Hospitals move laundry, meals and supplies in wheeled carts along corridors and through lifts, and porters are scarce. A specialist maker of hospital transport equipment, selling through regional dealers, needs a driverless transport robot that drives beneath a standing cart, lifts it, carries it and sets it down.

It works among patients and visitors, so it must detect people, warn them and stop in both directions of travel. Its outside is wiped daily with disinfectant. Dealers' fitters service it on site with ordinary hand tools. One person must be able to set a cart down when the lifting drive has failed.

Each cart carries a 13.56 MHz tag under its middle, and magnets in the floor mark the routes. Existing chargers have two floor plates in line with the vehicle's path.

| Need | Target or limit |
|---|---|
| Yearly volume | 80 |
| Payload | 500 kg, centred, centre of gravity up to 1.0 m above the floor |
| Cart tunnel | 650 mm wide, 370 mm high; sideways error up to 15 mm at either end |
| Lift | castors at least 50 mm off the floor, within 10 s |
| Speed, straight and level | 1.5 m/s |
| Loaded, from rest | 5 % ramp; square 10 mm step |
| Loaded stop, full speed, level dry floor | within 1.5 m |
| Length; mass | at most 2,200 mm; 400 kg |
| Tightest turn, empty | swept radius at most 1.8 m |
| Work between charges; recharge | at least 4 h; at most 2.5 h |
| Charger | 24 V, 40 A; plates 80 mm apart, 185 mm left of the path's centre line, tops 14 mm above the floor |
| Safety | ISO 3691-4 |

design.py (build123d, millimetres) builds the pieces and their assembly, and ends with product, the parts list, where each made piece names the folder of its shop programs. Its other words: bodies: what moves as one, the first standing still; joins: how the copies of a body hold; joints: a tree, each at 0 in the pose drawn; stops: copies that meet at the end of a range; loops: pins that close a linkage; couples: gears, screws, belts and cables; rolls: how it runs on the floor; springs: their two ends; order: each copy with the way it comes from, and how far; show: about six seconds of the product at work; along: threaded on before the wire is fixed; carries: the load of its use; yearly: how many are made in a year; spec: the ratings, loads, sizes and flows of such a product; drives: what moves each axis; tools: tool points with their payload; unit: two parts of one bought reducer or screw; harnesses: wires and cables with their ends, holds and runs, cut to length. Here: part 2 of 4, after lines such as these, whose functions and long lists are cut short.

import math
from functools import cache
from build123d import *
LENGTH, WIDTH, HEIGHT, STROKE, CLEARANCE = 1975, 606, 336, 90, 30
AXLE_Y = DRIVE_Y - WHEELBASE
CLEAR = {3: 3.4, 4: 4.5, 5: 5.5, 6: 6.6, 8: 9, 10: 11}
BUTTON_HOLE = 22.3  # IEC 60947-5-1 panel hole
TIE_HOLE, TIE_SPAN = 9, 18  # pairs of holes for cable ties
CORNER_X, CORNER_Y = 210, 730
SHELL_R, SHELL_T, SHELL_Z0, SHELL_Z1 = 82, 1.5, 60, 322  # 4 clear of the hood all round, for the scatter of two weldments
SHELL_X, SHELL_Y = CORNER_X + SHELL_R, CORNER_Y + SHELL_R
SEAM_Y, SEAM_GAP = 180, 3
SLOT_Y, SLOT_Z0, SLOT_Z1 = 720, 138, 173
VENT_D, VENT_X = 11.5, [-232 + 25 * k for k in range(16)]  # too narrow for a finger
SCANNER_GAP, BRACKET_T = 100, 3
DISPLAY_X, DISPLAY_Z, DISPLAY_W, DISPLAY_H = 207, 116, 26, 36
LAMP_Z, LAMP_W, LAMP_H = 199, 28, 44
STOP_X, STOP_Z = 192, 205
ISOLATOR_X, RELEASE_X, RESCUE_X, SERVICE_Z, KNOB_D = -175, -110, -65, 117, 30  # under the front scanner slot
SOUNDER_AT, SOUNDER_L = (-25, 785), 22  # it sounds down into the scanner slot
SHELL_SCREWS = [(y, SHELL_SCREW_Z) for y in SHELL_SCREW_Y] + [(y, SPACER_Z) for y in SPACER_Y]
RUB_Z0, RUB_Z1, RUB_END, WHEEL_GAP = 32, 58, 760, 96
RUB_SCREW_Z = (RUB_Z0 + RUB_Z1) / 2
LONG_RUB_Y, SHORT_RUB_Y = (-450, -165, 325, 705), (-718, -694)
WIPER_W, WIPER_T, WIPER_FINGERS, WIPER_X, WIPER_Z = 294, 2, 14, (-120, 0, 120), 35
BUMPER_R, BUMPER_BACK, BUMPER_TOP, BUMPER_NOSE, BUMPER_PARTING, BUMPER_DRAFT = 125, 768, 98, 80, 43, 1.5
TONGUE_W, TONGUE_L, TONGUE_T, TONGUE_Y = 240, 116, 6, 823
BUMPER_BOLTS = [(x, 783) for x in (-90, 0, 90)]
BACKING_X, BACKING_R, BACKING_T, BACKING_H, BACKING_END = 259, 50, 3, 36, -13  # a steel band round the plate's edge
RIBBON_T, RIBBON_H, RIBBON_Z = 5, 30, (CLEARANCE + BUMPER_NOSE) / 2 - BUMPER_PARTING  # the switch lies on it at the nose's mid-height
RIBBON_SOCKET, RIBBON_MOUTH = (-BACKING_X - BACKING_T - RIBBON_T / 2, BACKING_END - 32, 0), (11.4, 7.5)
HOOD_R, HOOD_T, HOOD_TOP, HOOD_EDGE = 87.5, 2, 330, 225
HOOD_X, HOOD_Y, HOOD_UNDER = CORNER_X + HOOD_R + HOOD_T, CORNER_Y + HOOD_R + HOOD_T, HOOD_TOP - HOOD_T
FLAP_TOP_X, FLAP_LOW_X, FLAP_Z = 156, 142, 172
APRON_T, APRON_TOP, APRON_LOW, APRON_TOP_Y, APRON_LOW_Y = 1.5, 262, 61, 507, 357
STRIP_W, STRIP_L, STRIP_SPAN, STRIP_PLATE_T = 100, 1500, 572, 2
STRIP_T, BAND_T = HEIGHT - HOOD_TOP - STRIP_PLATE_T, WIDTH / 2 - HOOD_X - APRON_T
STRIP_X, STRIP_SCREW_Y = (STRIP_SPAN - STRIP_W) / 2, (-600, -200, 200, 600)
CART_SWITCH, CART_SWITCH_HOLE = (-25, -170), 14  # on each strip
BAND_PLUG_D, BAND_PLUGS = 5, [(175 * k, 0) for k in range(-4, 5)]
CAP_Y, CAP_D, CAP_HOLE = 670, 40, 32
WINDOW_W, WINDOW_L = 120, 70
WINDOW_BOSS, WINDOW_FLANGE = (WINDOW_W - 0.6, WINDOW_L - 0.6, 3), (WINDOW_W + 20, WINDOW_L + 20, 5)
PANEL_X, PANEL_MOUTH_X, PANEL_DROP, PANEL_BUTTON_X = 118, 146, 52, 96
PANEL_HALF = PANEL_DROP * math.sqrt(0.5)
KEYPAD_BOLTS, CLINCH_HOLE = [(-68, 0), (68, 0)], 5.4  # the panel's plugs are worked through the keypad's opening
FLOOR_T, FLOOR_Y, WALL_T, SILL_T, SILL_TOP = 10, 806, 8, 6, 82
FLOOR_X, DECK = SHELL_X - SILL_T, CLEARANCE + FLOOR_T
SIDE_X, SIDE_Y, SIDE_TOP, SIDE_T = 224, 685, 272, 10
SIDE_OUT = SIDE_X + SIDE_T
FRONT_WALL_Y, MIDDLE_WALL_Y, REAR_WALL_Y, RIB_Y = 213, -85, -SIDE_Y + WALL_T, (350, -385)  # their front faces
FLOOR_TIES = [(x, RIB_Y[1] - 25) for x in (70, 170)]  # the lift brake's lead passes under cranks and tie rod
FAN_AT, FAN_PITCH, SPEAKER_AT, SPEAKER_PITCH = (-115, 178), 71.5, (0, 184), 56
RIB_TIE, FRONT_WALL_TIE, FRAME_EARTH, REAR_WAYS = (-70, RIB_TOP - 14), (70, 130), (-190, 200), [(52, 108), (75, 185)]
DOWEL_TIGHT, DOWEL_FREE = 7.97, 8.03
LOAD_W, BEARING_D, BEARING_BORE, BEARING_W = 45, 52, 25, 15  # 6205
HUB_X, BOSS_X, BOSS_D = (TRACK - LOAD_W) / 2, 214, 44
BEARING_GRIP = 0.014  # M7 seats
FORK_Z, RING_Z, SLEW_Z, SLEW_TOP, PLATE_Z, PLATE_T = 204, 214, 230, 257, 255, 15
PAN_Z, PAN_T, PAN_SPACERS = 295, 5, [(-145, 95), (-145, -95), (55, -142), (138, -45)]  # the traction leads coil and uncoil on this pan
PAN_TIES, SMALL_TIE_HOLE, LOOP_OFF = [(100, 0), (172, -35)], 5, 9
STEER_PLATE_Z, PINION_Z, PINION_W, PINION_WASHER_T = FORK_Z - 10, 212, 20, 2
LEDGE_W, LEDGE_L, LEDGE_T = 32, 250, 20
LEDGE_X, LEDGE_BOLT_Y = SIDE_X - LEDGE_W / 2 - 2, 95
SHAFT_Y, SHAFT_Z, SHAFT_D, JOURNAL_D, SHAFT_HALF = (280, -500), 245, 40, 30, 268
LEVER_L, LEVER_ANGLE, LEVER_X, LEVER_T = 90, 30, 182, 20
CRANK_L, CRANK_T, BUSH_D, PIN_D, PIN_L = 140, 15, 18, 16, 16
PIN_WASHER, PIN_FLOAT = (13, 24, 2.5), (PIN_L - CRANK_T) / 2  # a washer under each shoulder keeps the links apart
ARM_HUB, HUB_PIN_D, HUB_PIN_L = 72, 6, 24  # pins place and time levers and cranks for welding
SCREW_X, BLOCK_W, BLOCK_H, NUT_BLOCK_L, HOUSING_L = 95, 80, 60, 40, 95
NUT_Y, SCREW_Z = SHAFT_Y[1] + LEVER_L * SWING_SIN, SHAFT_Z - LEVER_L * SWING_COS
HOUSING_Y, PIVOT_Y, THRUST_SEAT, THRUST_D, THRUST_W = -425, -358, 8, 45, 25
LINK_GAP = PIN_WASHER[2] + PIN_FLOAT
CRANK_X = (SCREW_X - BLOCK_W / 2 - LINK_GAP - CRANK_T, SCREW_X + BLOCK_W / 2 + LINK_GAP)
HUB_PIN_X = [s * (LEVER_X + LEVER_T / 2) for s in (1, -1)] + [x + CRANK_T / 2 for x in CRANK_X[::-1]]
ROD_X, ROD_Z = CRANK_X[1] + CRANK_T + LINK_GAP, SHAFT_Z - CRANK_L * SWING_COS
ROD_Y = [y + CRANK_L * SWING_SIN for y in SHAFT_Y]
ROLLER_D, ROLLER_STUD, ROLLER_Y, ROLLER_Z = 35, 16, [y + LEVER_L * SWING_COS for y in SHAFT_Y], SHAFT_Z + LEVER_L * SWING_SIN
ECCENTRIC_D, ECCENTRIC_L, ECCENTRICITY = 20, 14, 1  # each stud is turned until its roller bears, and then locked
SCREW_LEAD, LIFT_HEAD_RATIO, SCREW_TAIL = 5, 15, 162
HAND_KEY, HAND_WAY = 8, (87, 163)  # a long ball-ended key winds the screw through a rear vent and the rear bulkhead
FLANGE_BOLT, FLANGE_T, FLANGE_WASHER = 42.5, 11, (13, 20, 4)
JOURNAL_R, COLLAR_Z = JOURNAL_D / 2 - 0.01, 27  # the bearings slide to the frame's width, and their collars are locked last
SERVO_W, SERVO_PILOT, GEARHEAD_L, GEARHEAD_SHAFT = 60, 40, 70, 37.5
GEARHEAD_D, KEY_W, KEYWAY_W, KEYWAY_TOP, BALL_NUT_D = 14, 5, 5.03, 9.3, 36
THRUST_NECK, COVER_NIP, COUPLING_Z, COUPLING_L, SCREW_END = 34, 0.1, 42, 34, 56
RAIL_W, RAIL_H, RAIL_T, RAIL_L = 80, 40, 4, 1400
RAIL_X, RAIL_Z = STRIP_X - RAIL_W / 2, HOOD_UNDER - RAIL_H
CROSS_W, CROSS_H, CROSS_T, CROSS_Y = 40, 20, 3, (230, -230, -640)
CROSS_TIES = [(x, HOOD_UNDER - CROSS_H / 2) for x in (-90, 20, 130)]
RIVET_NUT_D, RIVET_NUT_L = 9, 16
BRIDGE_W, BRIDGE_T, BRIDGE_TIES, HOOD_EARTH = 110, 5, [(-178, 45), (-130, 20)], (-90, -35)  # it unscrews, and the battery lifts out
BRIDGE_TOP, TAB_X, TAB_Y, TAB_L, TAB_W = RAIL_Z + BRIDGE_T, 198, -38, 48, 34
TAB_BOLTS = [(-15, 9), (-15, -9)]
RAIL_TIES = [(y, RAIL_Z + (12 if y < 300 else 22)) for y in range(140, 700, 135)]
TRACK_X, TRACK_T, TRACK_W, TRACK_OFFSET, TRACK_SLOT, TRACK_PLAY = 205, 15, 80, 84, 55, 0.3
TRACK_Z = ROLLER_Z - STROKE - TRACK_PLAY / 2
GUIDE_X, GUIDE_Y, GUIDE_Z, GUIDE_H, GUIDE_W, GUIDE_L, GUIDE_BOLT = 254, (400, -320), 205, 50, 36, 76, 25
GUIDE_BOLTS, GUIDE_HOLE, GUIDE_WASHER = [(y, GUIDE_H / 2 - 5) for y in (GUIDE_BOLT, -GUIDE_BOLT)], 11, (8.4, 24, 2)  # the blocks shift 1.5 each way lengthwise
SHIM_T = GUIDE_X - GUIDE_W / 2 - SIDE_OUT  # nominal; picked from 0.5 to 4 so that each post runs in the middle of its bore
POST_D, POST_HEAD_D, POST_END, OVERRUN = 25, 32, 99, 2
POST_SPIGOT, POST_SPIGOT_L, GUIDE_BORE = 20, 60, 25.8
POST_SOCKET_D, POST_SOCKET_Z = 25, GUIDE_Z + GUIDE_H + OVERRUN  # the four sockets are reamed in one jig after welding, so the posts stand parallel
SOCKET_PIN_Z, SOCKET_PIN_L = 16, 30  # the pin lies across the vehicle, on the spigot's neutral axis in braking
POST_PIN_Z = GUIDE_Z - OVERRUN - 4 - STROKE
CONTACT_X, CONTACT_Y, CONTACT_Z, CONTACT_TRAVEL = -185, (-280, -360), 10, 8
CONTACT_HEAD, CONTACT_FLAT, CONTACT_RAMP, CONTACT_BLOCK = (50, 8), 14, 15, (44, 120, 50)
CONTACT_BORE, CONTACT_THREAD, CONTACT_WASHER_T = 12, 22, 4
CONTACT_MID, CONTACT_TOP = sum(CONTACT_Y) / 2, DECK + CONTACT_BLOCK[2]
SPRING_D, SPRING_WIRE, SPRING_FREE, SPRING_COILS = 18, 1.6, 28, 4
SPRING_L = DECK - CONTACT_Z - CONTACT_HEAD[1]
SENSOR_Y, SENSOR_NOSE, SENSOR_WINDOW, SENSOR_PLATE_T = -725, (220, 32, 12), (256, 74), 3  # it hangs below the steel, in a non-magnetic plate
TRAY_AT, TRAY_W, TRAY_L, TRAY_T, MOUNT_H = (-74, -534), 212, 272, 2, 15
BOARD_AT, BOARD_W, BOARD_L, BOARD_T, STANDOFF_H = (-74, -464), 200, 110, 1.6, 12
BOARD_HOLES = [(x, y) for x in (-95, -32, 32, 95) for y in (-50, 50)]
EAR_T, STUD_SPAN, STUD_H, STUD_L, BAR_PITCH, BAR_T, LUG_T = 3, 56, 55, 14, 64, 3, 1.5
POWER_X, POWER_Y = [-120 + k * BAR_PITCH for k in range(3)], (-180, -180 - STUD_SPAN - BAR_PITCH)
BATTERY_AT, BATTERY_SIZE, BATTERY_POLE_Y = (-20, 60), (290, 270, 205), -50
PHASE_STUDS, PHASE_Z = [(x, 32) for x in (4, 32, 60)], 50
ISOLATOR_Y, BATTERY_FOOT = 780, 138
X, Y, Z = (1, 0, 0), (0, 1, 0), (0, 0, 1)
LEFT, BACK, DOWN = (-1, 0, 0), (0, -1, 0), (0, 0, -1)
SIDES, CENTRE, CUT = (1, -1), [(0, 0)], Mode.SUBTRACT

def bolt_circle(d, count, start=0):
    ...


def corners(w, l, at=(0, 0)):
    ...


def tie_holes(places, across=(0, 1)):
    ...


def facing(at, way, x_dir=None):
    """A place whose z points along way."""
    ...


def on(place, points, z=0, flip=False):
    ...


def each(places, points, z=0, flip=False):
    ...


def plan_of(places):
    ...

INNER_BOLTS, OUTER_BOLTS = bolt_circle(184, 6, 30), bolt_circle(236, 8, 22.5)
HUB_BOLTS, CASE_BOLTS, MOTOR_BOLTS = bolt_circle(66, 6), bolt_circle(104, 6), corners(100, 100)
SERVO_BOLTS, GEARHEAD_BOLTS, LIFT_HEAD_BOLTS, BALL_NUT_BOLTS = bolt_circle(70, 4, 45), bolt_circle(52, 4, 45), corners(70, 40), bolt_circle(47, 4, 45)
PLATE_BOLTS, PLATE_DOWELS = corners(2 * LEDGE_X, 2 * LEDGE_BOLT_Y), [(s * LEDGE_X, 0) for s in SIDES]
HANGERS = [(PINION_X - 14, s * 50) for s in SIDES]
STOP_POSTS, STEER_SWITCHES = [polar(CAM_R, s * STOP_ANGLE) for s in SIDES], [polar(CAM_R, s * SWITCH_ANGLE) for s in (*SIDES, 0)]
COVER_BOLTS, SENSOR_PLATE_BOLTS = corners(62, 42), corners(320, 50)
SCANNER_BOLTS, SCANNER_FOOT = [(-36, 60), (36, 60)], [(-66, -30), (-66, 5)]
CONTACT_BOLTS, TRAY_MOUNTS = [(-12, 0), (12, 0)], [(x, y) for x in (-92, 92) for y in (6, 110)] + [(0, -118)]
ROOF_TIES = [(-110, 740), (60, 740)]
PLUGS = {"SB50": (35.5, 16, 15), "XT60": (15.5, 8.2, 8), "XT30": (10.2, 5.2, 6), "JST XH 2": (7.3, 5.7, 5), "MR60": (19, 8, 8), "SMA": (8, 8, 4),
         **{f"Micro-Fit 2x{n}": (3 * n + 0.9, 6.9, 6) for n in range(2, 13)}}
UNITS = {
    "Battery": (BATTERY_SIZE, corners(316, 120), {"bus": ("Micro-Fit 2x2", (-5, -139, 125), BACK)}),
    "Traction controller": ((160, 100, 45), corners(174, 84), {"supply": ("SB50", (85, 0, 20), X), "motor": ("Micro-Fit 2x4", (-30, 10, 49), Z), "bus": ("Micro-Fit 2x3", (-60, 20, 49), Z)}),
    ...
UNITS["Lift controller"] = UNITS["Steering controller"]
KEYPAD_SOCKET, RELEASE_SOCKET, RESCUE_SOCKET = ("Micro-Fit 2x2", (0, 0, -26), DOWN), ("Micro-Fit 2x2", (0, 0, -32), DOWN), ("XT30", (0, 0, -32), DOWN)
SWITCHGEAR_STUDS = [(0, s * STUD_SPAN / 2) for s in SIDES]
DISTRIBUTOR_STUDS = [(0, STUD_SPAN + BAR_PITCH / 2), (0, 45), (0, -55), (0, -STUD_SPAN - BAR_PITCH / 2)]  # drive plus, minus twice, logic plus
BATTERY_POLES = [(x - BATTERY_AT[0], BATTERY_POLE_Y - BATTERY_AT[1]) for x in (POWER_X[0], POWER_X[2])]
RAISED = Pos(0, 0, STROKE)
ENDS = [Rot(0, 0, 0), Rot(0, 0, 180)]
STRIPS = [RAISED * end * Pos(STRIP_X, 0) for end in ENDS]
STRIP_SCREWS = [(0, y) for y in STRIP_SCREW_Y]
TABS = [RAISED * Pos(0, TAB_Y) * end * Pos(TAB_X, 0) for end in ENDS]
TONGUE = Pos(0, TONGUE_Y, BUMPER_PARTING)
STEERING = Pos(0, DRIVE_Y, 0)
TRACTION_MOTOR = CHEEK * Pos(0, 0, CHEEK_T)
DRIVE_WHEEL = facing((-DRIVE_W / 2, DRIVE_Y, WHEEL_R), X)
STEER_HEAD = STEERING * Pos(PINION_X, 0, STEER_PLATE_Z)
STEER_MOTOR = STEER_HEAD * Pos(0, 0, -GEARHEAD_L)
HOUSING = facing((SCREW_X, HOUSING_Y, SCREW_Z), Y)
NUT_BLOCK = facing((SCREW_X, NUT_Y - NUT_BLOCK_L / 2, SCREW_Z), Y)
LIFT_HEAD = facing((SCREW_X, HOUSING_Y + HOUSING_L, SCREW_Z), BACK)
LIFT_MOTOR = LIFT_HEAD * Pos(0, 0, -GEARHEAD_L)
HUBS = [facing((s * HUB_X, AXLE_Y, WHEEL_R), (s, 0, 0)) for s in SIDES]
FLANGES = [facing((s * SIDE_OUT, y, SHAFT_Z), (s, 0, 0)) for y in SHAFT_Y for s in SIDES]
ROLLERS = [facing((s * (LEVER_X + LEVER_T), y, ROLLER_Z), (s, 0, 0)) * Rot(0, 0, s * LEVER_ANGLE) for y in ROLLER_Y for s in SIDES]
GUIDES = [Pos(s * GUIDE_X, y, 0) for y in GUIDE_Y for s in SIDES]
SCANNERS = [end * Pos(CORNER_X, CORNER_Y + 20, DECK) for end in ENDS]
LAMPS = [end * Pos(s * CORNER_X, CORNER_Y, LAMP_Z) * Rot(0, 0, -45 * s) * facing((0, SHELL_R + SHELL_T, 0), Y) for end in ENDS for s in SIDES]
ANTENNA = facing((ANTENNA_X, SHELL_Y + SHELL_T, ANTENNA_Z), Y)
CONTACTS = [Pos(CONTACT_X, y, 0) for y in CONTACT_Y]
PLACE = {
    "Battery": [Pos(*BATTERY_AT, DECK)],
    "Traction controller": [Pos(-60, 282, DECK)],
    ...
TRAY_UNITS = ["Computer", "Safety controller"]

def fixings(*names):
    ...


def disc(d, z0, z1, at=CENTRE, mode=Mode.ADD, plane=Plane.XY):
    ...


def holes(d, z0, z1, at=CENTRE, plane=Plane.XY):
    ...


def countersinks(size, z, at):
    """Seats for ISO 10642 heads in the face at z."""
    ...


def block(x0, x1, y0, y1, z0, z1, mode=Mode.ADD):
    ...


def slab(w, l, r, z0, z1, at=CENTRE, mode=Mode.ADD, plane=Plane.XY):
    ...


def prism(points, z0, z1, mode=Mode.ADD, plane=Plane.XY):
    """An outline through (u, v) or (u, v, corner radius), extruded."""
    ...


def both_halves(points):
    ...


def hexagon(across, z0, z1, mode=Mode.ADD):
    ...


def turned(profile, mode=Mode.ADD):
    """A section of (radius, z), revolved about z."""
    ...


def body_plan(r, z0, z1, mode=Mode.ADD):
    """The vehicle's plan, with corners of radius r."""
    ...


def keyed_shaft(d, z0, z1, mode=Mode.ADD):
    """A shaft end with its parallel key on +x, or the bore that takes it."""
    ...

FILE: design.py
def make_screw_housing():
    face = THRUST_SEAT + COVER_NIP  # the cover bears on the outer ring and clamps it to the shoulder
    with BuildPart() as part:
        block(-BLOCK_W / 2, BLOCK_W / 2, -BLOCK_H / 2, BLOCK_H / 2, face, HOUSING_L)
        holes(SERVO_PILOT, face, HOUSING_L)
        holes(THRUST_D - BEARING_GRIP, face, THRUST_SEAT + THRUST_W)
        rims = part.edges().filter_by(GeomType.CIRCLE).sort_by(Axis.Z)
        chamfer([rims[0], rims[-1]], 0.5)
        holes(12, -BLOCK_W / 2, BLOCK_W / 2, [(0, PIVOT_Y - HOUSING_Y)], Plane.YZ)
        holes(5, HOUSING_L - 10, HOUSING_L, LIFT_HEAD_BOLTS)
        holes(4.2, HOUSING_L - 13, HOUSING_L, LIFT_HEAD_BOLTS)
        holes(6, face, face + 14, COVER_BOLTS)
        holes(5, face, face + 17, COVER_BOLTS)
    return part.part


def make_bearing_cover():
    with BuildPart() as part:
        slab(BLOCK_W, BLOCK_H, 3, 0, THRUST_SEAT)
        holes(THRUST_NECK, 0, THRUST_SEAT)
        holes(CLEAR[6], 0, THRUST_SEAT, COVER_BOLTS)
        countersinks(6, THRUST_SEAT, COVER_BOLTS)
    return part.part


def make_ball_screw():
    with BuildPart() as part:
        disc(20, -SCREW_TAIL, THRUST_SEAT)
        hexagon(HAND_KEY, -SCREW_TAIL, 10 - SCREW_TAIL, CUT)
        turned([(0, -SCREW_TAIL), (7, -SCREW_TAIL), (0, 7 - SCREW_TAIL)], CUT)
        disc(15, THRUST_SEAT, COUPLING_Z)
        keyed_shaft(10, COUPLING_Z, SCREW_END)
    return part.part


def make_ball_nut():
    with BuildPart() as part:
        disc(58, -10, 0)
        disc(BALL_NUT_D - 0.04, 0, 41)
        holes(20.1, -10, 41)
        holes(CLEAR[6], -10, 0, BALL_NUT_BOLTS)
    return part.part


def make_bearing_locknut():
    with BuildPart() as part:
        turned([(7.5, 0), (10.5, 0), (12, 1.2), (12, 6), (10.5, 8.3), (7.5, 8.3)])
        with PolarLocations(12, 4):
            Box(3, 4, 18, mode=CUT)
    return part.part


def make_coupling():
    with BuildPart() as part:
        disc(30, COUPLING_Z, COUPLING_Z + COUPLING_L)
        keyed_shaft(10, COUPLING_Z, SCREW_END + 0.5, CUT)
        keyed_shaft(GEARHEAD_D, SCREW_END + 0.5, COUPLING_Z + COUPLING_L, CUT)
    return part.part


def make_flange_housing():
    with BuildPart() as part:
        prism([(72, 0, 13), (0, 38, 25), (-72, 0, 13), (0, -38, 25)], 0, FLANGE_T)
        disc(64, 0, 22)
        holes(42, 0, 22)
        holes(48, 6, 16)
        holes(13, 0, FLANGE_T, [(s * FLANGE_BOLT, 0) for s in SIDES])
    return part.part


def make_flange_insert():
    with BuildPart() as part:
        disc(39, 2, COLLAR_Z)
        disc(47.9, 6.05, 15.95)
        disc(44, COLLAR_Z - 4.5, COLLAR_Z + 4.5)
        holes(JOURNAL_D, 2, COLLAR_Z + 4.5)
        holes(5, 0, 22, [(0, COLLAR_Z)], Plane.YZ)
    return part.part


def make_roller_stud():
    with BuildPart() as part:
        turned([(0, -32.5), (ROLLER_STUD / 2, -32.5), (ROLLER_STUD / 2, 0), (13, 0), (13, 0.75), (10, 0.75), (10, 18.85), (13, 18.85), (13, 19.6), (0, 19.6)])
        disc(ECCENTRIC_D - 0.02, -ECCENTRIC_L, 0, [(-ECCENTRICITY, 0)])
        hexagon(8, 14, 19.6, CUT)
    return part.part


def make_shoulder_screw():
    with BuildPart() as part:
        disc(12, -18, 0)
        disc(PIN_D - 0.04, 0, PIN_L)
        disc(24, PIN_L, PIN_L + 11)
        hexagon(8, PIN_L + 5, PIN_L + 11, CUT)
    return part.part


# Carrier
def box_tube(w, h, wall, length):
    slab(w, h, 2 * wall, -length / 2, length / 2, plane=Plane.XZ)
    slab(w - 2 * wall, h - 2 * wall, wall, -length / 2, length / 2, mode=CUT, plane=Plane.XZ)


def make_rail():
    with BuildPart() as part:
        box_tube(RAIL_W, RAIL_H, RAIL_T, RAIL_L)
        holes(RIVET_NUT_D, 0, RAIL_H / 2, STRIP_SCREWS)
        holes(POST_SOCKET_D + 0.5, -RAIL_H / 2, RAIL_H / 2, [(GUIDE_X - STRIP_X, s * y) for y in GUIDE_Y for s in SIDES])  # one rail serves both sides
        holes(12, -RAIL_H / 2, 0, [CART_SWITCH])
        holes(CART_SWITCH_HOLE, 0, RAIL_H / 2, [CART_SWITCH])
    return part.part


def make_rail_plug():
    w, h = RAIL_W - 2 * RAIL_T, RAIL_H - 2 * RAIL_T
    with BuildPart() as part:
        slab(RAIL_W - 1, RAIL_H - 1, 2 * RAIL_T, 0, 3)
        slab(w + 0.04, h + 0.04, RAIL_T, -14, 0)
        slab(w - 6, h - 6, 2, -14, 0, mode=CUT)
    return part.part


def make_cross_tube():
    with BuildPart() as part:
        box_tube(CROSS_W, CROSS_H, CROSS_T, 2 * RAIL_X)
    return part.part


def make_bridge_tab():
    with BuildPart() as part:
        slab(TAB_L, TAB_W, 4, 0, BRIDGE_T)
        holes(5, 0, BRIDGE_T, TAB_BOLTS)
    return part.part


def make_reader_bridge():
    with BuildPart() as part:
        slab(2 * RAIL_X - 1, BRIDGE_W, 5, 0, BRIDGE_T)
        holes(CLEAR[5] + 0.5, 0, BRIDGE_T, plan_of(each(TABS, TAB_BOLTS)))
        holes(5, 0, BRIDGE_T, UNITS["Tag reader"][1] + [HOOD_EARTH])
        holes(TIE_HOLE, 0, BRIDGE_T, tie_holes(BRIDGE_TIES, (1, 0)))
    return part.part


def make_roller_track():
    with BuildPart() as part:
        prism(both_halves([(TRACK_W / 2, -32, 15), (TRACK_W / 2, RAIL_Z - TRACK_Z)]), 0, TRACK_T)
        with BuildSketch():
            SlotOverall(TRACK_SLOT, ROLLER_D + TRACK_PLAY)
        extrude(amount=TRACK_T, mode=CUT)
    return part.part


def make_post_socket():
    collar, top, r = RAIL_Z - POST_SOCKET_Z, HOOD_UNDER - POST_SOCKET_Z - 0.5, POST_SOCKET_D / 2
    with BuildPart() as part:
        turned([(0, 0), (POST_HEAD_D / 2, 0), (POST_HEAD_D / 2, collar), (r, collar), (r, top - 1), (r - 1, top), (0, top)])
        holes(POST_SPIGOT, 0, top)
        holes(HUB_PIN_D, -POST_D, POST_D, [(0, SOCKET_PIN_Z)], Plane.YZ)
    return part.part


def make_guide_post():
    r, shoulder, spigot = POST_D / 2 - 0.1, POST_SOCKET_Z - POST_END, POST_SPIGOT / 2 - 0.01
    top = shoulder + POST_SPIGOT_L
    with BuildPart() as part:
        turned([(0, 0), (r - 1, 0), (r, 1), (r, shoulder), (spigot, shoulder), (spigot, top - 1), (spigot - 1, top), (0, top)])
        holes(DOWEL_TIGHT, -POST_D, POST_D, [(0, POST_PIN_Z - POST_END)], Plane.XZ)
        holes(HUB_PIN_D, -POST_D, POST_D, [(0, shoulder + SOCKET_PIN_Z)], Plane.YZ)
    return part.part


def make_guide_shim():
    with BuildPart() as part:
        slab(GUIDE_L, GUIDE_H, 2, 0, SHIM_T, [(0, GUIDE_H / 2)])
        holes(CLEAR[8], 0, SHIM_T, GUIDE_BOLTS)
    return part.part


def make_guide_block():
    with BuildPart() as part:
        block(-GUIDE_W / 2, GUIDE_W / 2, -GUIDE_L / 2, GUIDE_L / 2, 0, GUIDE_H)
        holes(GUIDE_BORE, 0, GUIDE_H)
        chamfer(part.edges().filter_by(GeomType.CIRCLE).sort_by(Axis.Z)[-1], 1)
        holes(GUIDE_HOLE, -GUIDE_W / 2, GUIDE_W / 2, GUIDE_BOLTS, Plane.YZ)
    return part.part


# Hood
def make_hood_top():
    mouth, lap = HOOD_Y - HOOD_T, HOOD_T / 2  # half lap for the corner welds
    with BuildPart() as part:
        body_plan(HOOD_R + lap, 0, HOOD_T)
        prism(both_halves([(PANEL_X - lap, mouth - PANEL_DROP), (PANEL_MOUTH_X - lap, mouth), (PANEL_MOUTH_X - lap, HOOD_Y)]), 0, HOOD_T, CUT)
        slab(WINDOW_W, WINDOW_L, 3, 0, HOOD_T, mode=CUT)
        holes(10, 0, HOOD_T, plan_of(each(STRIPS, STRIP_SCREWS)))  # wide, to centre the hood on the shells
        holes(CART_SWITCH_HOLE + 3, 0, HOOD_T, plan_of(each(STRIPS, [CART_SWITCH])))
        holes(CAP_HOLE, 0, HOOD_T, [(0, CAP_Y)])
    return part.part


def make_hood_cap():
    r = CAP_HOLE / 2
    with BuildPart() as part:
        turned([(0, 0), (r - 1.2, 0), (r - 1.2, -8), (r - 0.5, -8), (r + 0.4, -HOOD_T - 0.5), (r + 0.4, -HOOD_T), (r, -HOOD_T), (r, 0), (CAP_D / 2, 0), (CAP_D / 2 - 1, 2.5), (0, 2.5)])
        with Locations((0, 0, -4)), PolarLocations(r, 6):
            Box(6, 3, 8, mode=CUT)
    return part.part


def hood_wall():
    """One end's half of the hood's rim, with its tongue. The halves meet in the middle of the sides."""
    body_plan(HOOD_R + HOOD_T, FLAP_Z, HOOD_UNDER)
    body_plan(HOOD_R, FLAP_Z, HOOD_UNDER, CUT)
    prism(both_halves([(FLAP_LOW_X, FLAP_Z, 22), (FLAP_TOP_X, HOOD_EDGE, 22), (WIDTH, HOOD_EDGE), (WIDTH, HOOD_UNDER)]), -LENGTH / 2, 0, Mode.INTERSECT, Plane.XZ)


def make_front_hood_wall():
    with BuildPart() as part:
        hood_wall()
        prism(both_halves([(PANEL_X, HOOD_UNDER - PANEL_DROP), (PANEL_MOUTH_X, HOOD_UNDER)]), -LENGTH / 2, 0, CUT, Plane.XZ)
    return part.part


def make_rear_hood_wall():
    with BuildPart() as part:
        hood_wall()
    return part.part


def make_control_panel():
    with BuildPart() as part:
        block(-PANEL_X, PANEL_X, -PANEL_HALF, PANEL_HALF, -HOOD_T, 0)
        slab(122, 46, 3, -HOOD_T, 0, mode=CUT)
        holes(CLINCH_HOLE, -HOOD_T, 0, KEYPAD_BOLTS)
        holes(BUTTON_HOLE, -HOOD_T, 0, [(s * PANEL_BUTTON_X, 0) for s in SIDES])
    return part.part


def make_panel_cheek():
    with BuildPart() as part:
        prism([(0, -PANEL_HALF), (math.hypot(PANEL_MOUTH_X - PANEL_X, PANEL_HALF), 0), (0, PANEL_HALF)], -HOOD_T, 0)
    return part.part


def make_apron():
    with BuildPart() as part:
        prism(both_halves([(APRON_LOW_Y, APRON_LOW, 220), (APRON_TOP_Y, HOOD_EDGE, 80), (SLOT_Y, HOOD_EDGE, 3), (SLOT_Y, APRON_TOP, 3)]), 0, APRON_T)
    return part.part


def make_band():
    with BuildPart() as part:
        slab(2 * SLOT_Y, APRON_TOP - HOOD_EDGE, 3, 0, BAND_T)
        holes(BAND_PLUG_D, 0, BAND_T, BAND_PLUGS)
    return part.part


def make_strip_plate():
    with BuildPart() as part:
        slab(STRIP_W, STRIP_L, 3, 0, STRIP_PLATE_T)
        holes(CLEAR[6], 0, STRIP_PLATE_T, STRIP_SCREWS)
        holes(CART_SWITCH_HOLE, 0, STRIP_PLATE_T, [CART_SWITCH])
    return part.part


def make_support_strip():
    with BuildPart() as part:
        slab(STRIP_W, STRIP_L, 3, 0, STRIP_T)
        holes(14, 0, STRIP_T, STRIP_SCREWS)
        holes(CART_SWITCH_HOLE, 0, STRIP_T, [CART_SWITCH])
    return part.part


def make_reader_window():
    with BuildPart() as part:
        slab(*WINDOW_FLANGE, -HOOD_T, 0)
        slab(*WINDOW_BOSS, 0, HOOD_T)
    return part.part


# Shells and what they carry
def shell(way):
    """One end's casing, from the seam round the end, with scanner slot and fitting holes."""
    start_y, stop_x = way * SEAM_Y, way * STOP_X
    body_plan(SHELL_R + SHELL_T, SHELL_Z0, SHELL_Z1)
    body_plan(SHELL_R, SHELL_Z0, SHELL_Z1, CUT)
    block(-WIDTH, WIDTH, -LENGTH, start_y + SEAM_GAP / 2, 0, HEIGHT, CUT)
    block(-WIDTH, WIDTH, SLOT_Y, LENGTH, SHELL_Z0, SLOT_Z1, CUT)
    holes(BUTTON_HOLE, -LENGTH / 2, -CORNER_Y, [(stop_x, STOP_Z)], Plane.XZ)
    holes(CLEAR[5] + 0.5, -WIDTH, WIDTH, [(way * y, z) for y, z in SHELL_SCREWS if way * y > start_y], Plane.YZ)
    for lamp in LAMPS[:2]:
        holes(16.6, -5, 5, plane=Plane(lamp))


def make_front_shell():
    with BuildPart() as part:
        shell(1)
        holes(16.6, -5, 5, plane=Plane(ANTENNA))
        prism(both_halves([(PANEL_X + 4, 268, 6), (PANEL_MOUTH_X + 4, SHELL_Z1)]), -LENGTH / 2, -CORNER_Y, CUT, Plane.XZ)  # clears the lowered panel
    return part.part


def make_rear_shell():
    with BuildPart() as part:
        shell(-1)
    return part.part


def skirt():
    # The casing under the scanner slot is rolled on its own and butt-welded in
    body_plan(SHELL_R + SHELL_T, SHELL_Z0, SLOT_Z0)
    body_plan(SHELL_R, SHELL_Z0, SLOT_Z0, CUT)
    block(-WIDTH, WIDTH, -LENGTH, SLOT_Y, 0, HEIGHT, CUT)
    block(DISPLAY_X - DISPLAY_W / 2, DISPLAY_X + DISPLAY_W / 2, CORNER_Y, LENGTH, DISPLAY_Z - DISPLAY_H / 2, DISPLAY_Z + DISPLAY_H / 2, CUT)


def make_end_skirt():
    with BuildPart() as part:
        skirt()
    return part.part


def make_service_skirt():
    with BuildPart() as part:
        skirt()
        holes(KNOB_D + 2, -LENGTH / 2, -CORNER_Y, [(ISOLATOR_X, SERVICE_Z)], Plane.XZ)
        holes(BUTTON_HOLE, -LENGTH / 2, -CORNER_Y, [(x, SERVICE_Z) for x in (RELEASE_X, RESCUE_X)], Plane.XZ)
    return part.part


def slot_sheet(back, z0, z1):
    """Floor or roof of the scanner slot, open round the scanner's head."""
    body_plan(SHELL_R, z0, z1)
    block(-WIDTH, WIDTH, -LENGTH, back, z0, z1, CUT)
    holes(SCANNER_GAP, z0, z1, plan_of(SCANNERS[:1]))
    block(CORNER_X - SCANNER_GAP / 2, CORNER_X + SCANNER_GAP / 2, back, SCANNERS[0].position.Y, z0, z1, CUT)


def make_slot_deck():
    t, back = SHELL_T, SLOT_Y - SHELL_T
    with BuildPart() as part:
        slot_sheet(SLOT_Y + 4, SLOT_Z0 - t, SLOT_Z0)
        for span in ((1 - SHELL_X, CORNER_X - SCANNER_GAP / 2), (CORNER_X + SCANNER_GAP / 2, SHELL_X - 1)):
            prism([(SLOT_Y + 4, SLOT_Z0 - t), (SLOT_Y + 4, SLOT_Z0), (SLOT_Y, SLOT_Z0, 2), (SLOT_Y, SLOT_Z1), (back, SLOT_Z1), (back, SLOT_Z0 - t, 2 + t)], *span, plane=Plane.YZ)
        holes(VENT_D, -SLOT_Y, -back, [(x, (SLOT_Z0 + SLOT_Z1) / 2 + 1) for x in VENT_X], Plane.XZ)
    return part.part


def make_slot_roof():
    with BuildPart() as part:
        slot_sheet(SLOT_Y - SHELL_T, 0, SHELL_T)
        holes(SMALL_TIE_HOLE, 0, SHELL_T, tie_holes(ROOF_TIES))
        holes(BUTTON_HOLE, 0, SHELL_T, [SOUNDER_AT])
    return part.part


def bumper_band(offset, t, h):
    """A band on edge that follows the bumper plate's outline at that offset."""
    for grow, mode in ((offset + t, Mode.ADD), (offset, CUT)):
        x = BACKING_X + grow
        prism(both_halves([(x, BACKING_END), (x, TONGUE_L / 2 + grow, BACKING_R + grow)]), RIBBON_Z - h / 2, RIBBON_Z + h / 2, mode)


def make_bumper_backing():
    with BuildPart() as part:
        bumper_band(0, BACKING_T, BACKING_H)
    return part.part

def make_ribbon_switch():
    (x, mouth, _), (bore, depth) = RIBBON_SOCKET, RIBBON_MOUTH
    with BuildPart() as part:
        bumper_band(BACKING_T, RIBBON_T, RIBBON_H)
        disc(4, -BACKING_END, -mouth, [(x, 0)], plane=Plane.XZ)
        disc(14, 6 - BACKING_END, -mouth, [(x, 0)], plane=Plane.XZ)
        holes(bore, -mouth - depth, -mouth, [(x, 0)], Plane.XZ)  # M8 socket
        disc(5, -mouth - depth, -mouth - 1, [(x, 0)], plane=Plane.XZ)
    return part.part


def make_bumper_plate():
    with BuildPart() as part:
        prism(both_halves([(TONGUE_W / 2, -TONGUE_L / 2, 10), (TONGUE_W / 2, 0, 10), (BACKING_X, 0), (BACKING_X, TONGUE_L / 2, BACKING_R)]), -TONGUE_T / 2, TONGUE_T / 2)
        holes(6, -TONGUE_T / 2, TONGUE_T / 2, [(x, y - TONGUE_Y) for x, y in BUMPER_BOLTS])
        holes(25, -TONGUE_T / 2, TONGUE_T / 2, [(x, TONGUE_L / 2 - 30) for x in range(-210, 211, 60)])  # the foam keys in these
    return part.part


def bumper_form():
    r = SHELL_R + SHELL_T + 0.5
    with BuildPart() as part:
        with BuildSketch(Plane.XY.offset(BUMPER_PARTING)) as outline:
            RectangleRounded(WIDTH, LENGTH, BUMPER_R)
            RectangleRounded(2 * (CORNER_X + r), 2 * (CORNER_Y + r), r, mode=CUT)
            with Locations((0, BUMPER_BACK - LENGTH)):
                Rectangle(2 * WIDTH, 2 * LENGTH, mode=CUT)
        extrude(outline.sketch, amount=BUMPER_TOP - BUMPER_PARTING, taper=BUMPER_DRAFT)
        extrude(-outline.sketch.face(), amount=BUMPER_PARTING - CLEARANCE, taper=BUMPER_DRAFT)
        prism([(HOOD_Y, BUMPER_TOP), (LENGTH / 2, BUMPER_NOSE), (LENGTH / 2, HEIGHT), (HOOD_Y, HEIGHT)], -WIDTH, WIDTH, CUT, Plane.YZ)
        rim = [e for e in part.edges() if e.bounding_box().min.Z > BUMPER_NOSE - 1 and (abs(e.center().X) > WIDTH / 2 - 3 or e.center().Y > HOOD_Y + 1)]
        fillet(rim, 5)
    return part.part


def make_bumper():
    form, inserts = bumper_form(), (make_bumper_plate(), make_bumper_backing(), make_ribbon_switch())
    with BuildPart() as part:
        with Locations(TONGUE.inverse()):
            add(form)
        for insert in inserts:
            add(insert, mode=CUT)
    return part.part


def rubbing_strip(y0, y1, screws):
    t = WIDTH / 2 - SHELL_X
    with BuildPart() as part:
        block(y0, y1, RUB_Z0 - RUB_SCREW_Z, RUB_Z1 - RUB_SCREW_Z, 0, t)
        holes(CLEAR[5], 0, t, [(y, 0) for y in screws])
        countersinks(5, t, [(y, 0) for y in screws])
    return part.part


def make_long_rubbing_strip():
    return rubbing_strip(AXLE_Y + WHEEL_GAP, RUB_END, LONG_RUB_Y)


def make_short_rubbing_strip():
    return rubbing_strip(-RUB_END, AXLE_Y - WHEEL_GAP, SHORT_RUB_Y)


def make_floor_wiper():
    finger, top = WIPER_W / WIPER_FINGERS, DECK - WIPER_Z - 0.2
    with BuildPart() as part:
        prism([(0, top), (0, 3 - WIPER_Z, 16), (-72, 3 - WIPER_Z), (-72, 1 - WIPER_Z), (2, 1 - WIPER_Z, 18), (2, top)], -WIPER_W / 2, WIPER_W / 2, plane=Plane.YZ)
        with Locations((0, -35, -29)), GridLocations(finger, 0, WIPER_FINGERS - 1, 1):
            Box(2, 80, 40, mode=CUT)
        holes(CLEAR[4], -2, 0, [(x, 0) for x in WIPER_X], Plane.XZ)
    return part.part


def make_wiper_bar():
    with BuildPart() as part:
        slab(WIPER_W, 9.6, 2, 0, WIPER_T)
        holes(CLEAR[4], 0, WIPER_T, [(x, 0) for x in WIPER_X])
    return part.part


def make_scanner():
    with BuildPart() as part:
        prism(both_halves([(51, -53, 4), (51, 53, 25)]), 0, 94)
        block(-25, 25, -53, -36, 94, 152)  # system plug
        disc(20, -31, -25, [(-43, 141)], plane=Plane.YZ)
        holes(15.4, -31, -21.5, [(-43, 141)], Plane.YZ)
        disc(8, -30, -21, [(-43, 141)], plane=Plane.YZ)
        holes(5, 43, 53, SCANNER_BOLTS, Plane.XZ)
    return part.part


def make_scanner_display():
    with BuildPart() as part:
        slab(DISPLAY_W + 8, DISPLAY_H, 1, 0, 6)
        slab(10, 14, 1, 5, 6, [(6, -9)], CUT)  # readout
        disc(7, 6, 7, [(0, 6)])  # status lamp
    return part.part


def make_scanner_head():
    with BuildPart() as part:
        turned([(0, 94), (40, 94), (47, 136), (47, 150), (45, 152), (0, 152)])
        block(-50, 50, -50, -32, 94, 152, CUT)
    return part.part


def make_scanner_bracket():
    t = BRACKET_T
    with BuildPart() as part:
        prism([(18, 0), (18, t), (-53, t, 4), (-53, 80), (-53 - t, 80), (-53 - t, 0, 4 + t)], -78, -54, plane=Plane.YZ)
        block(-54, 48, -53 - t, -53, 30, 80)
        holes(CLEAR[5], 0, t, SCANNER_FOOT)
        holes(CLEAR[5], 53, 53 + t, SCANNER_BOLTS, Plane.XZ)
    return part.part


def two_pin_socket(z):
    block(-3.8, 3.8, -3, 3, z, z + 5.5, CUT)  # JST XH


def make_signal_lamp():
    with BuildPart() as part:
        slab(LAMP_W, LAMP_H, 9, -2, 4)
        fillet(part.edges().group_by(Axis.Z)[-1], 2)
        holes(2 * (SHELL_R + SHELL_T), -LAMP_H, LAMP_H, [(0, -SHELL_R - SHELL_T)], Plane.XZ)
        disc(16, -12, 1)
        two_pin_socket(-12)
    return part.part


def make_stop_base():
    with BuildPart() as part:
        turned([(0, -36), (11, -36), (11, 0), (30, 0), (30, 0.4), (16, 0.4), (15.5, 6), (12.5, 12), (0, 12)])
        holes(15.4, -36, -26.5)  # M12 socket
        disc(7, -35, -26)
    return part.part


def make_stop_knob():
    with BuildPart() as part:
        turned([(0, 12), (11, 12), (11, 16), (16, 17), (16, 22), (14, 40), (6, 40), (6, 39), (0, 39)])
        fillet(part.edges().filter_by(GeomType.CIRCLE).group_by(Axis.Z)[-1].sort_by(SortBy.RADIUS)[-1], 2)
        holes(6, 26, 40, bolt_circle(34.4, 10))  # flutes to twist it free
    return part.part


def make_antenna():
    with BuildPart() as part:
        disc(28, 0, 24)
        fillet(part.edges().sort_by(Axis.Z)[-1], 11)
        disc(16, -12, 0)
        holes(8.4, -12, -7.5)
        disc(6.3, -12, -7)
    return part.part


def make_keypad():
    with BuildPart() as part:
        slab(146, 60, 4, 0, 4)
        slab(16, 16, 2, 4, 5.5, [(19 * (k - 2.5), s * 9.5) for k in range(6) for s in SIDES])
        slab(120, 44, 3, -22, 0)
        holes(CLEAR[4], 0, 4, KEYPAD_BOLTS)
        socket(*KEYPAD_SOCKET)
    return part.part


def make_key_switch():
    with BuildPart() as part:
        turned([(0, -32), (11, -32), (11, 0), (15, 0), (15, 5), (11, 9), (11, 16), (0, 16)])
        block(-1, 1, -5, 5, 10, 16, CUT)
        two_pin_socket(-32)
    return part.part


def make_reset_button():
    with BuildPart() as part:
        turned([(0, -32), (11, -32), (11, 0), (15, 0), (14, 5), (10, 5), (10, 7), (0, 7)])
        two_pin_socket(-32)
    return part.part


def make_sounder():
    with BuildPart() as part:
        turned([(0, -SOUNDER_L), (11, -SOUNDER_L), (11, 0), (15, 0), (14, 3), (0, 3)])
        holes(3, -2, 3, CENTRE + bolt_circle(12, 6))
        two_pin_socket(-SOUNDER_L)
    return part.part


def make_release_socket():
    with BuildPart() as part:
        turned([(0, -28), (11, -28), (11, 0), (15, 0), (15, 3), (11, 3), (11, 12), (9, 12), (9, 6), (0, 6)])
        holes(2, -6, 6, corners(8, 8))
        block(-10, -7, -1, 1, 6, 12)  # polarising key, a quarter turn from the rescue socket's
        socket(*RELEASE_SOCKET)
    return part.part


def make_rescue_socket():
    with BuildPart() as part:
        turned([(0, -28), (11, -28), (11, 0), (15, 0), (15, 3), (11, 3), (11, 12), (9, 12), (9, 6), (0, 6)])
        holes(3, -6, 6, [(-4, 0), (4, 0)])
        block(-1, 1, 7, 10, 6, 12)  # polarising key
        socket(*RESCUE_SOCKET)
    return part.part


# Electrics
def make_contact_block():
    w, l, h = CONTACT_BLOCK
    bores = [(0, y - CONTACT_MID) for y in CONTACT_Y]
    with BuildPart() as part:
        block(-w / 2, w / 2, -l / 2, l / 2, 0, h)
        holes(CONTACT_BORE, 0, h, bores)
        holes(CLEAR[5], 0, h, CONTACT_BOLTS)
    return part.part


def make_charging_contact():
    (d, h), r, top = CONTACT_HEAD, CONTACT_BORE / 2 - 0.1, CONTACT_TOP - CONTACT_Z
    stop, rise = h + SPRING_L - CONTACT_TRAVEL, (d - CONTACT_FLAT) / 2 * math.tan(math.radians(CONTACT_RAMP))
    with BuildPart() as part:
        turned([(0, 0), (CONTACT_FLAT / 2, 0), (d / 2, rise), (d / 2, h), (7, h), (7, stop), (r, stop), (r, top), (4, top),
                (4, top + CONTACT_THREAD - 1), (3, top + CONTACT_THREAD), (0, top + CONTACT_THREAD)])
    return part.part


def make_contact_spring():
    return make_ring(SPRING_D - 2 * SPRING_WIRE, SPRING_D, SPRING_L)


def bus_bar(count):
    with BuildPart() as part:
        slab((count - 1) * BAR_PITCH + 22, 20, 3, 0, BAR_T, [((count - 1) * BAR_PITCH / 2, 0)])
        holes(CLEAR[8], 0, BAR_T, [(k * BAR_PITCH, 0) for k in range(count)])
    return part.part


def make_link_bar():
    return bus_bar(2)


def make_feed_bar():
    return bus_bar(3)


def make_tray():
    half, t, local = TRAY_L / 2, TRAY_T, Pos(-TRAY_AT[0], -TRAY_AT[1])
    with BuildPart() as part:
        prism(both_halves([(half, t, 2 * t), (half, -11), (half - t, -11), (half - t, 0, t)]), -TRAY_W / 2, TRAY_W / 2, plane=Plane.YZ)
        holes(CLEAR[5], 0, t, TRAY_MOUNTS)
        holes(CLINCH_HOLE, 0, t, plan_of([local * p for p in fixings(*TRAY_UNITS)]))
        holes(4.2, 0, t, plan_of(on(local * Pos(*BOARD_AT), BOARD_HOLES)))
    return part.part


def make_sensor_plate():
    with BuildPart() as part:
        slab(340, 90, 8, -SENSOR_PLATE_T, 0)
        slab(SENSOR_NOSE[0] + 1, SENSOR_NOSE[1] + 1, 3, -SENSOR_PLATE_T, 0, mode=CUT)
        holes(CLEAR[5], -SENSOR_PLATE_T, 0, SENSOR_PLATE_BOLTS)
        holes(5, -SENSOR_PLATE_T, 0, UNITS["Magnet sensor"][1])
    return part.part


def make_interface_board():
    with BuildPart() as part:
        block(-BOARD_W / 2, BOARD_W / 2, -BOARD_L / 2, BOARD_L / 2, 0, BOARD_T)
        holes(3.2, 0, BOARD_T, BOARD_HOLES)
    return part.part


def socket(plug, at, out):
    w, h, depth = PLUGS[plug]
    mouth = facing(at, out)
    with Locations(mouth * Pos(0, 0, -3)):
        Box(w + 4, h + 4, 6)
    with Locations(mouth):
        Box(w + 0.4, h + 0.4, 2 * depth + 1, mode=CUT)
    if plug in ("SB50", "XT60", "XT30", "SMA"):
        with Locations(mouth * Pos(0, 0, -depth / 2 - 1)):
            Box(1.5, 4, depth + 1)  # key between the contacts


def case(name, screw=5, fins=0, foot=0):
    """A bought unit's case on its base plate, with fixing holes and sockets."""
    (w, l, h), fixing, sockets = UNITS[name]
    slab(max(w, 2 * (max(x for x, _ in fixing) + screw + 1)), foot or max(l, 2 * (max(y for _, y in fixing) + screw + 1)), 3, 0, EAR_T)
    slab(w, l, 3, 0, h)
    if fins:
        with Locations((-w / 8, -l / 3, h)), GridLocations(0.6 * w / fins, 0, fins, 1):
            Box(0.3 * w / fins, l / 3 + 1, 12, mode=CUT)
    holes(CLEAR[screw], 0, EAR_T, fixing)
    for plug, at, out in sockets.values():
        socket(plug, at, out)


def studs(d, z, at):
    disc(2.2 * d, z - 5, z, at)
    disc(d, z, z + STUD_L, at)


def make_unit(name, screw=5, fins=0):
    with BuildPart() as part:
        case(name, screw, fins)
    return part.part


def make_battery():
    h = BATTERY_SIZE[2]
    with BuildPart() as part:
        case("Battery", 8, foot=BATTERY_FOOT)  # the short foot lifts past the bridge tabs
        studs(8, h + 5, BATTERY_POLES)
        slab(24, 110, 8, h - 20, h, [(s * 115, 20) for s in SIDES], CUT)  # grips
    return part.part


def make_traction_controller():
    with BuildPart() as part:
        case("Traction controller", fins=10)
        studs(6, PHASE_Z, PHASE_STUDS)
    return part.part


def make_distributor():
    with BuildPart() as part:
        case("Distributor")
        studs(8, STUD_H, DISTRIBUTOR_STUDS)
        slab(19, 5, 1, 50, 56, [(0, y) for y in (-9, 0, 9)])  # blade fuses
    return part.part


def make_main_fuse():
    with BuildPart() as part:
        case("Main fuse")
        studs(8, STUD_H, SWITCHGEAR_STUDS)
        slab(20, 28, 2, 50, 62)
    return part.part


def make_isolator():
    axis, face = [(0, SERVICE_Z - DECK)], SHELL_Y + 5 - ISOLATOR_Y
    with BuildPart() as part:
        case("Isolator")
        studs(8, STUD_H, SWITCHGEAR_STUDS)
        slab(50, KNOB_D + 2, 3, 50, SERVICE_Z - DECK + KNOB_D / 2 + 1)
        disc(KNOB_D, 20, face, axis, plane=Plane.YZ)
        slab(8, KNOB_D - 2, 3, face, face + 18, axis, plane=Plane.YZ)
    return part.part


def make_magnet_sensor():
    w, l, h = SENSOR_NOSE
    with BuildPart() as part:
        case("Magnet sensor")
        slab(w, l, 3, -h, 0)
        chamfer(part.edges().group_by(Axis.Z)[0], 2)
    return part.part


def make_contactor():
    with BuildPart() as part:
        disc(30, 50, 66)
        case("Contactor")
        studs(8, STUD_H, SWITCHGEAR_STUDS)
    return part.part


def make_fan():
    with BuildPart() as part:
        slab(80, 80, 4, 0, 25)
        holes(76, 0, 25)
        disc(32, 0, 25)
        with Locations((0, 0, 12)), PolarLocations(27, 7):
            Box(24, 18, 1.2, rotation=(40, 0, 0))
        holes(CLEAR[4], 0, 25, corners(FAN_PITCH, FAN_PITCH))
    return part.part


def make_fan_guard():
    with BuildPart() as part:
        slab(80, 80, 4, 0, 2)
        for d in (76, 60, 44):
            turned([(d / 2 - 6, 0), (d / 2, 0), (d / 2, 2), (d / 2 - 6, 2)], CUT)
        block(-39, 39, -1.5, 1.5, 0, 2)
        block(-1.5, 1.5, -39, 39, 0, 2)
        holes(CLEAR[4], 0, 2, corners(FAN_PITCH, FAN_PITCH))
    return part.part


def make_speaker():
    with BuildPart() as part:
        slab(66, 66, 5, 0, EAR_T)
        turned([(0, EAR_T), (30, EAR_T), (18, 16), (18, 28), (0, 28)])
        turned([(0, 0), (27, 0), (8, 10), (0, 10)], CUT)
        holes(CLEAR[4], 0, EAR_T, corners(SPEAKER_PITCH, SPEAKER_PITCH))
    return part.part


# Standard parts
@cache
def make_ring(bore, d, h):
    with BuildPart() as part:
        disc(d, 0, h)
        holes(bore, 0, h)
    return part.part


def shank(d, length):
    return [(0, -length), (d / 2 - 0.5, -length), (d / 2, 0.5 - length)]


@cache
def make_cap_screw(d, length):
    r, key = {3: (2.75, 2.5), 4: (3.5, 3), 5: (4.25, 4), 6: (5, 5), 8: (6.5, 6), 10: (8, 8), 12: (9, 10)}[d]
    with BuildPart() as part:
        turned([*shank(d, length), (d / 2, 0), (r, 0), (r, 0.9 * d), (r - 0.09 * d, d), (0, d)])
        hexagon(key, 0.45 * d, d, CUT)
    return part.part


@cache
def make_button_screw(d, length):
    r, key = {3: (2.85, 2), 4: (3.8, 2.5), 5: (4.75, 3), 6: (5.25, 4)}[d]
    with BuildPart() as part:
        with BuildSketch(Plane.XZ):
            with BuildLine():
                Polyline((0.6 * key, 0.55 * d), (0, 0.55 * d), *shank(d, length), (d / 2, 0), (r, 0), (r, 0.08 * d))
                RadiusArc((r, 0.08 * d), (0.6 * key, 0.55 * d), -r)
            make_face()
        revolve(axis=Axis.Z)
        hexagon(key, 0.22 * d, d, CUT)
    return part.part


@cache
def make_sunk_screw(d, length):
    with BuildPart() as part:
        turned([*shank(d, length), (d / 2, -0.62 * d), (1.12 * d, 0), (0, 0)])
        hexagon({5: 3, 6: 4, 8: 5}[d], -0.44 * d, 0, CUT)
    return part.part


def make_set_screw(d, length):
    with BuildPart() as part:
        turned([*shank(d, length), (d / 2, 0), (0, 0)])
        hexagon(d / 2, -0.4 * length, 0, CUT)
    return part.part


@cache
def make_nut(d, across, h, collar=0):
    r, edge = across / math.sqrt(3) + 0.01, 0.062 * across
    with BuildPart() as part:
        hexagon(across, 0, h)
        turned([(0, 0), (across / 2 - 0.05, 0), (r, edge), (r, h - edge), (across / 2 - 0.05, h), (0, h)], Mode.INTERSECT)
        if collar:
            turned([(0, h), (0.47 * across, h), (0.4 * across, h + collar), (0, h + collar)])
        holes(d, 0, h + collar)
    return part.part


@cache
def make_dowel(d, length):
    with BuildPart() as part:
        disc(d, 0, length)
        chamfer(part.edges().filter_by(GeomType.CIRCLE), d / 10)
    return part.part


def make_clinch_nut():
    with BuildPart() as part:
        turned([(2, -0.9), (2.7, -0.9), (2.7, 0), (3.95, 0), (3.95, 2), (2, 2)])
    return part.part


def make_tie_mount():
    with BuildPart() as part:
        slab(20, 8, 1, 0, 1.5)
        block(-6, 6, -3, 3, 1.5, 5)
        block(-3.5, 3.5, -3, 3, 1.5, 3.5, CUT)
    return part.part


def make_rubber_mount():
    with BuildPart() as part:
        disc(16, 0, MOUNT_H)
        disc(5, -8, 0)
        holes(5, MOUNT_H - 8, MOUNT_H)
    return part.part


def make_spacer(length):
    with BuildPart() as part:
        hexagon(10, 0, length)
        disc(5, -7, 0)
        holes(5, length - 10, length)
    return part.part


def lengthwise(x, y=0, z=0):
    """For a plate that stands along the vehicle, from x to the right."""
    return facing((x, y, z), X)


def crosswise(y, x=0, z=0):
    """For a plate that stands across the vehicle, from y to the rear."""
    return facing((x, y, z), BACK)


def both_sides(x, t, y=0, z=0):
    return [lengthwise(x, y, z), lengthwise(-x - t, y, z)]


def outward(x, points):
    return [facing((s * x, y, z), (s, 0, 0)) for y, z in points for s in SIDES]


def shifted(places, z, flip=False):
    return [p for place in places for p in on(place, CENTRE, z, flip)]


CRANKS = [lengthwise(x, y, SHAFT_Z) * Rot(0, 0, LEVER_ANGLE - 90) for x, y in ((CRANK_X[1], SHAFT_Y[0]), (CRANK_X[1], SHAFT_Y[1]), (CRANK_X[0], SHAFT_Y[1]))]
PINS = [*[facing((SCREW_X + s * BLOCK_W / 2, y, SCREW_Z), (s, 0, 0)) for y in (PIVOT_Y, NUT_Y) for s in SIDES], *[facing((ROD_X - LINK_GAP, y, ROD_Z), X) for y in ROD_Y]]
WIPERS = [end * facing((0, FLOOR_Y + 2, WIPER_Z), Y) for end in ENDS]
STUD_Y = [y + s * STUD_SPAN / 2 for y in POWER_Y for s in SIDES]
BAR_STUDS = [(POWER_X[k], STUD_Y[row]) for k, row in ((1, 2), (1, 3), (2, 0), (2, 3))]
CABLE_STUDS = {name: place for names, places in (
    (("battery plus", "battery minus"), on(PLACE["Battery"][0], BATTERY_POLES, BATTERY_SIZE[2] + 5)),
    (("fuse in", "fuse out"), on(PLACE["Main fuse"][0], SWITCHGEAR_STUDS, STUD_H)),
    (("contact plus", "contact minus"), shifted(CONTACTS, CONTACT_TOP + CONTACT_WASHER_T + 6.8)),
    (("main minus", "charge minus"), on(PLACE["Distributor"][0], DISTRIBUTOR_STUDS[1:3], STUD_H)),
    (("isolator in", "isolator out"), on(PLACE["Isolator"][0], SWITCHGEAR_STUDS, STUD_H)),
    (("charge plus",), on(PLACE["Contactor"][2], SWITCHGEAR_STUDS[:1], STUD_H)),
    (("feed",), on(PLACE["Contactor"][2], SWITCHGEAR_STUDS[1:], STUD_H + BAR_T)),
    (("precharge out", "precharge in"), on(PLACE["Contactor"][1], SWITCHGEAR_STUDS, STUD_H + BAR_T)),
) for name, place in zip(names, places)}
PHASES = on(PLACE["Traction controller"][0], PHASE_STUDS, PHASE_Z)
EARTHS = [facing((-SIDE_X, *FRAME_EARTH), X), RAISED * Pos(*HOOD_EARTH, BRIDGE_TOP)]
LIFT_SHAFTS = [lengthwise(0, y, SHAFT_Z) * Rot(0, 0, LEVER_ANGLE + 90) for y in SHAFT_Y]
INSERTS = [flange * Rot(0, 0, 90 * s) for flange, s in zip(FLANGES, 2 * SIDES)]
CHEEK_LEAN = math.degrees(math.atan2(PANEL_HALF, PANEL_MOUTH_X - PANEL_X))

# Where the copies stand of each piece that has several
PLACE.update({
    "Cross rib": [crosswise(y) for y in RIB_Y],
    "Sill": both_sides(FLOOR_X, SILL_T),
    "Ledge": [STEERING * end * Pos(LEDGE_X, 0, PLATE_Z - LEDGE_T) for end in ENDS],
    "Pivot cheek": [lengthwise(x, PIVOT_Y, SCREW_Z) for x in CRANK_X[::-1]],
    "Axle boss": shifted(HUBS, BOSS_X - HUB_X),
    "Wheel hub": HUBS,
    "Load tyre": HUBS,
    "Wheel bearing outer": [hub * Pos(0, 0, z) for hub in HUBS for z in (0, LOAD_W - BEARING_W)],
    "Wheel bearing inner": [hub * Pos(0, 0, z) for hub in HUBS for z in (0, LOAD_W - BEARING_W)],
    "Bearing spacer": shifted(HUBS, BEARING_W),
    "Stub axle": shifted(HUBS, LOAD_W),
    "Axle washer": shifted(HUBS, BOSS_X - HUB_X, True),
    "Axle nut": shifted(HUBS, BOSS_X - HUB_X - 3, True),
    "Plate dowel": on(STEERING, PLATE_DOWELS, PLATE_Z - 18),
    "Plate screw": on(STEERING, PLATE_BOLTS, PLATE_Z + PLATE_T),
    "Slewing screw": on(STEERING, OUTER_BOLTS, PLATE_Z + PLATE_T),
    "Fork screw": on(STEERING, INNER_BOLTS, FORK_Z, True),
    "Steering post": on(STEERING, HANGERS + STOP_POSTS, FORK_Z),
    "Post screw": on(STEERING, HANGERS + STOP_POSTS, PLATE_Z + PLATE_T),
    "Hanger screw": on(STEERING, HANGERS, STEER_PLATE_Z, True),
    "Pan spacer": on(STEERING, PAN_SPACERS, PLATE_Z + PLATE_T),
    "Pan screw": on(STEERING, PAN_SPACERS, PAN_Z + PAN_T),
    "Gearhead screw": on(STEER_HEAD, GEARHEAD_BOLTS, FORK_Z - STEER_PLATE_Z),
    "Servo screw": each([STEER_MOTOR, LIFT_MOTOR], SERVO_BOLTS, -8, True) + on(LIFT_HEAD, LIFT_HEAD_BOLTS, -8, True),
    "Case screw": on(TRACTION_MOTOR, CASE_BOLTS),
    "Motor screw": on(TRACTION_MOTOR, MOTOR_BOLTS, 10),
    "Wheel screw": on(DRIVE_WHEEL, HUB_BOLTS, 0, True),
    "Lift shaft": LIFT_SHAFTS,
    "Hub pin": [shaft * facing((ARM_HUB / 2 - HUB_PIN_L, 0, x), X) for shaft, count in zip(LIFT_SHAFTS, (3, 4)) for x in HUB_PIN_X[:count]],
    "Lever": [p * Rot(0, 0, LEVER_ANGLE) for y in SHAFT_Y for p in both_sides(LEVER_X, LEVER_T, y, SHAFT_Z)],
    "Crank": CRANKS,
    "Flange housing": FLANGES,
    "Flange insert": INSERTS,
    "Collar screw": [insert * facing((JOURNAL_R + 6, 0, COLLAR_Z), X) for insert in INSERTS],
    "Flange washer": each(FLANGES, [(s * FLANGE_BOLT, 0) for s in SIDES], FLANGE_T),
    "Flange screw": each(FLANGES, [(s * FLANGE_BOLT, 0) for s in SIDES], FLANGE_T + FLANGE_WASHER[2]),
    "Roller stud": ROLLERS,
    "Roller": shifted(ROLLERS, 0.8),
    "Roller washer": shifted(ROLLERS, -LEVER_T, True),
    "Roller nut": shifted(ROLLERS, -LEVER_T - 3, True),
    "Pin washer": PINS,
    "Shoulder screw": shifted(PINS, PIN_WASHER[2]),
    "Bush": shifted(PINS, LINK_GAP),
    "Ball nut screw": on(NUT_BLOCK, BALL_NUT_BOLTS, -10, True),
    "Cover screw": on(HOUSING, COVER_BOLTS, 0, True),
    "Rail": shifted(STRIPS, RAIL_Z + RAIL_H / 2),
    "Rail plug": [RAISED * end * facing((s * STRIP_X, RAIL_L / 2, RAIL_Z + RAIL_H / 2), Y) for end in ENDS for s in SIDES],
    "Cross tube": [RAISED * Pos(0, y, HOOD_UNDER - CROSS_H / 2) * Rot(0, 0, 90) for y in CROSS_Y],
    "Roller track": [RAISED * p for y in SHAFT_Y for p in both_sides(TRACK_X, TRACK_T, y + TRACK_OFFSET, TRACK_Z)],
    "Tie mount": [RAISED * facing((-RAIL_X, y, z), X) for y, z in RAIL_TIES] + [RAISED * facing((x, CROSS_Y[1] + CROSS_W / 2, z), Y) for x, z in CROSS_TIES]
                 + on(PLACE["Safety controller"][0], [(-5, -20)], UNITS["Safety controller"][0][2]) + on(Pos(0, 0, DECK), FLOOR_TIES),
    "Bridge tab": shifted(TABS, RAIL_Z - BRIDGE_T),
    "Bridge screw": each(TABS, TAB_BOLTS, BRIDGE_TOP),
    "Post socket": shifted(GUIDES, POST_SOCKET_Z + STROKE),
    "Socket pin": [p * facing((-SOCKET_PIN_L / 2, 0, POST_SOCKET_Z + SOCKET_PIN_Z + STROKE), X) for p in GUIDES],
    "Guide post": shifted(GUIDES, POST_END + STROKE),
    "Guide shim": [p for y in GUIDE_Y for p in both_sides(SIDE_OUT, SHIM_T, y, GUIDE_Z)],
    "Stop pin": [p * facing((0, -20, POST_PIN_Z + STROKE), Y) for p in GUIDES],
    "Guide block": shifted(GUIDES, GUIDE_Z),
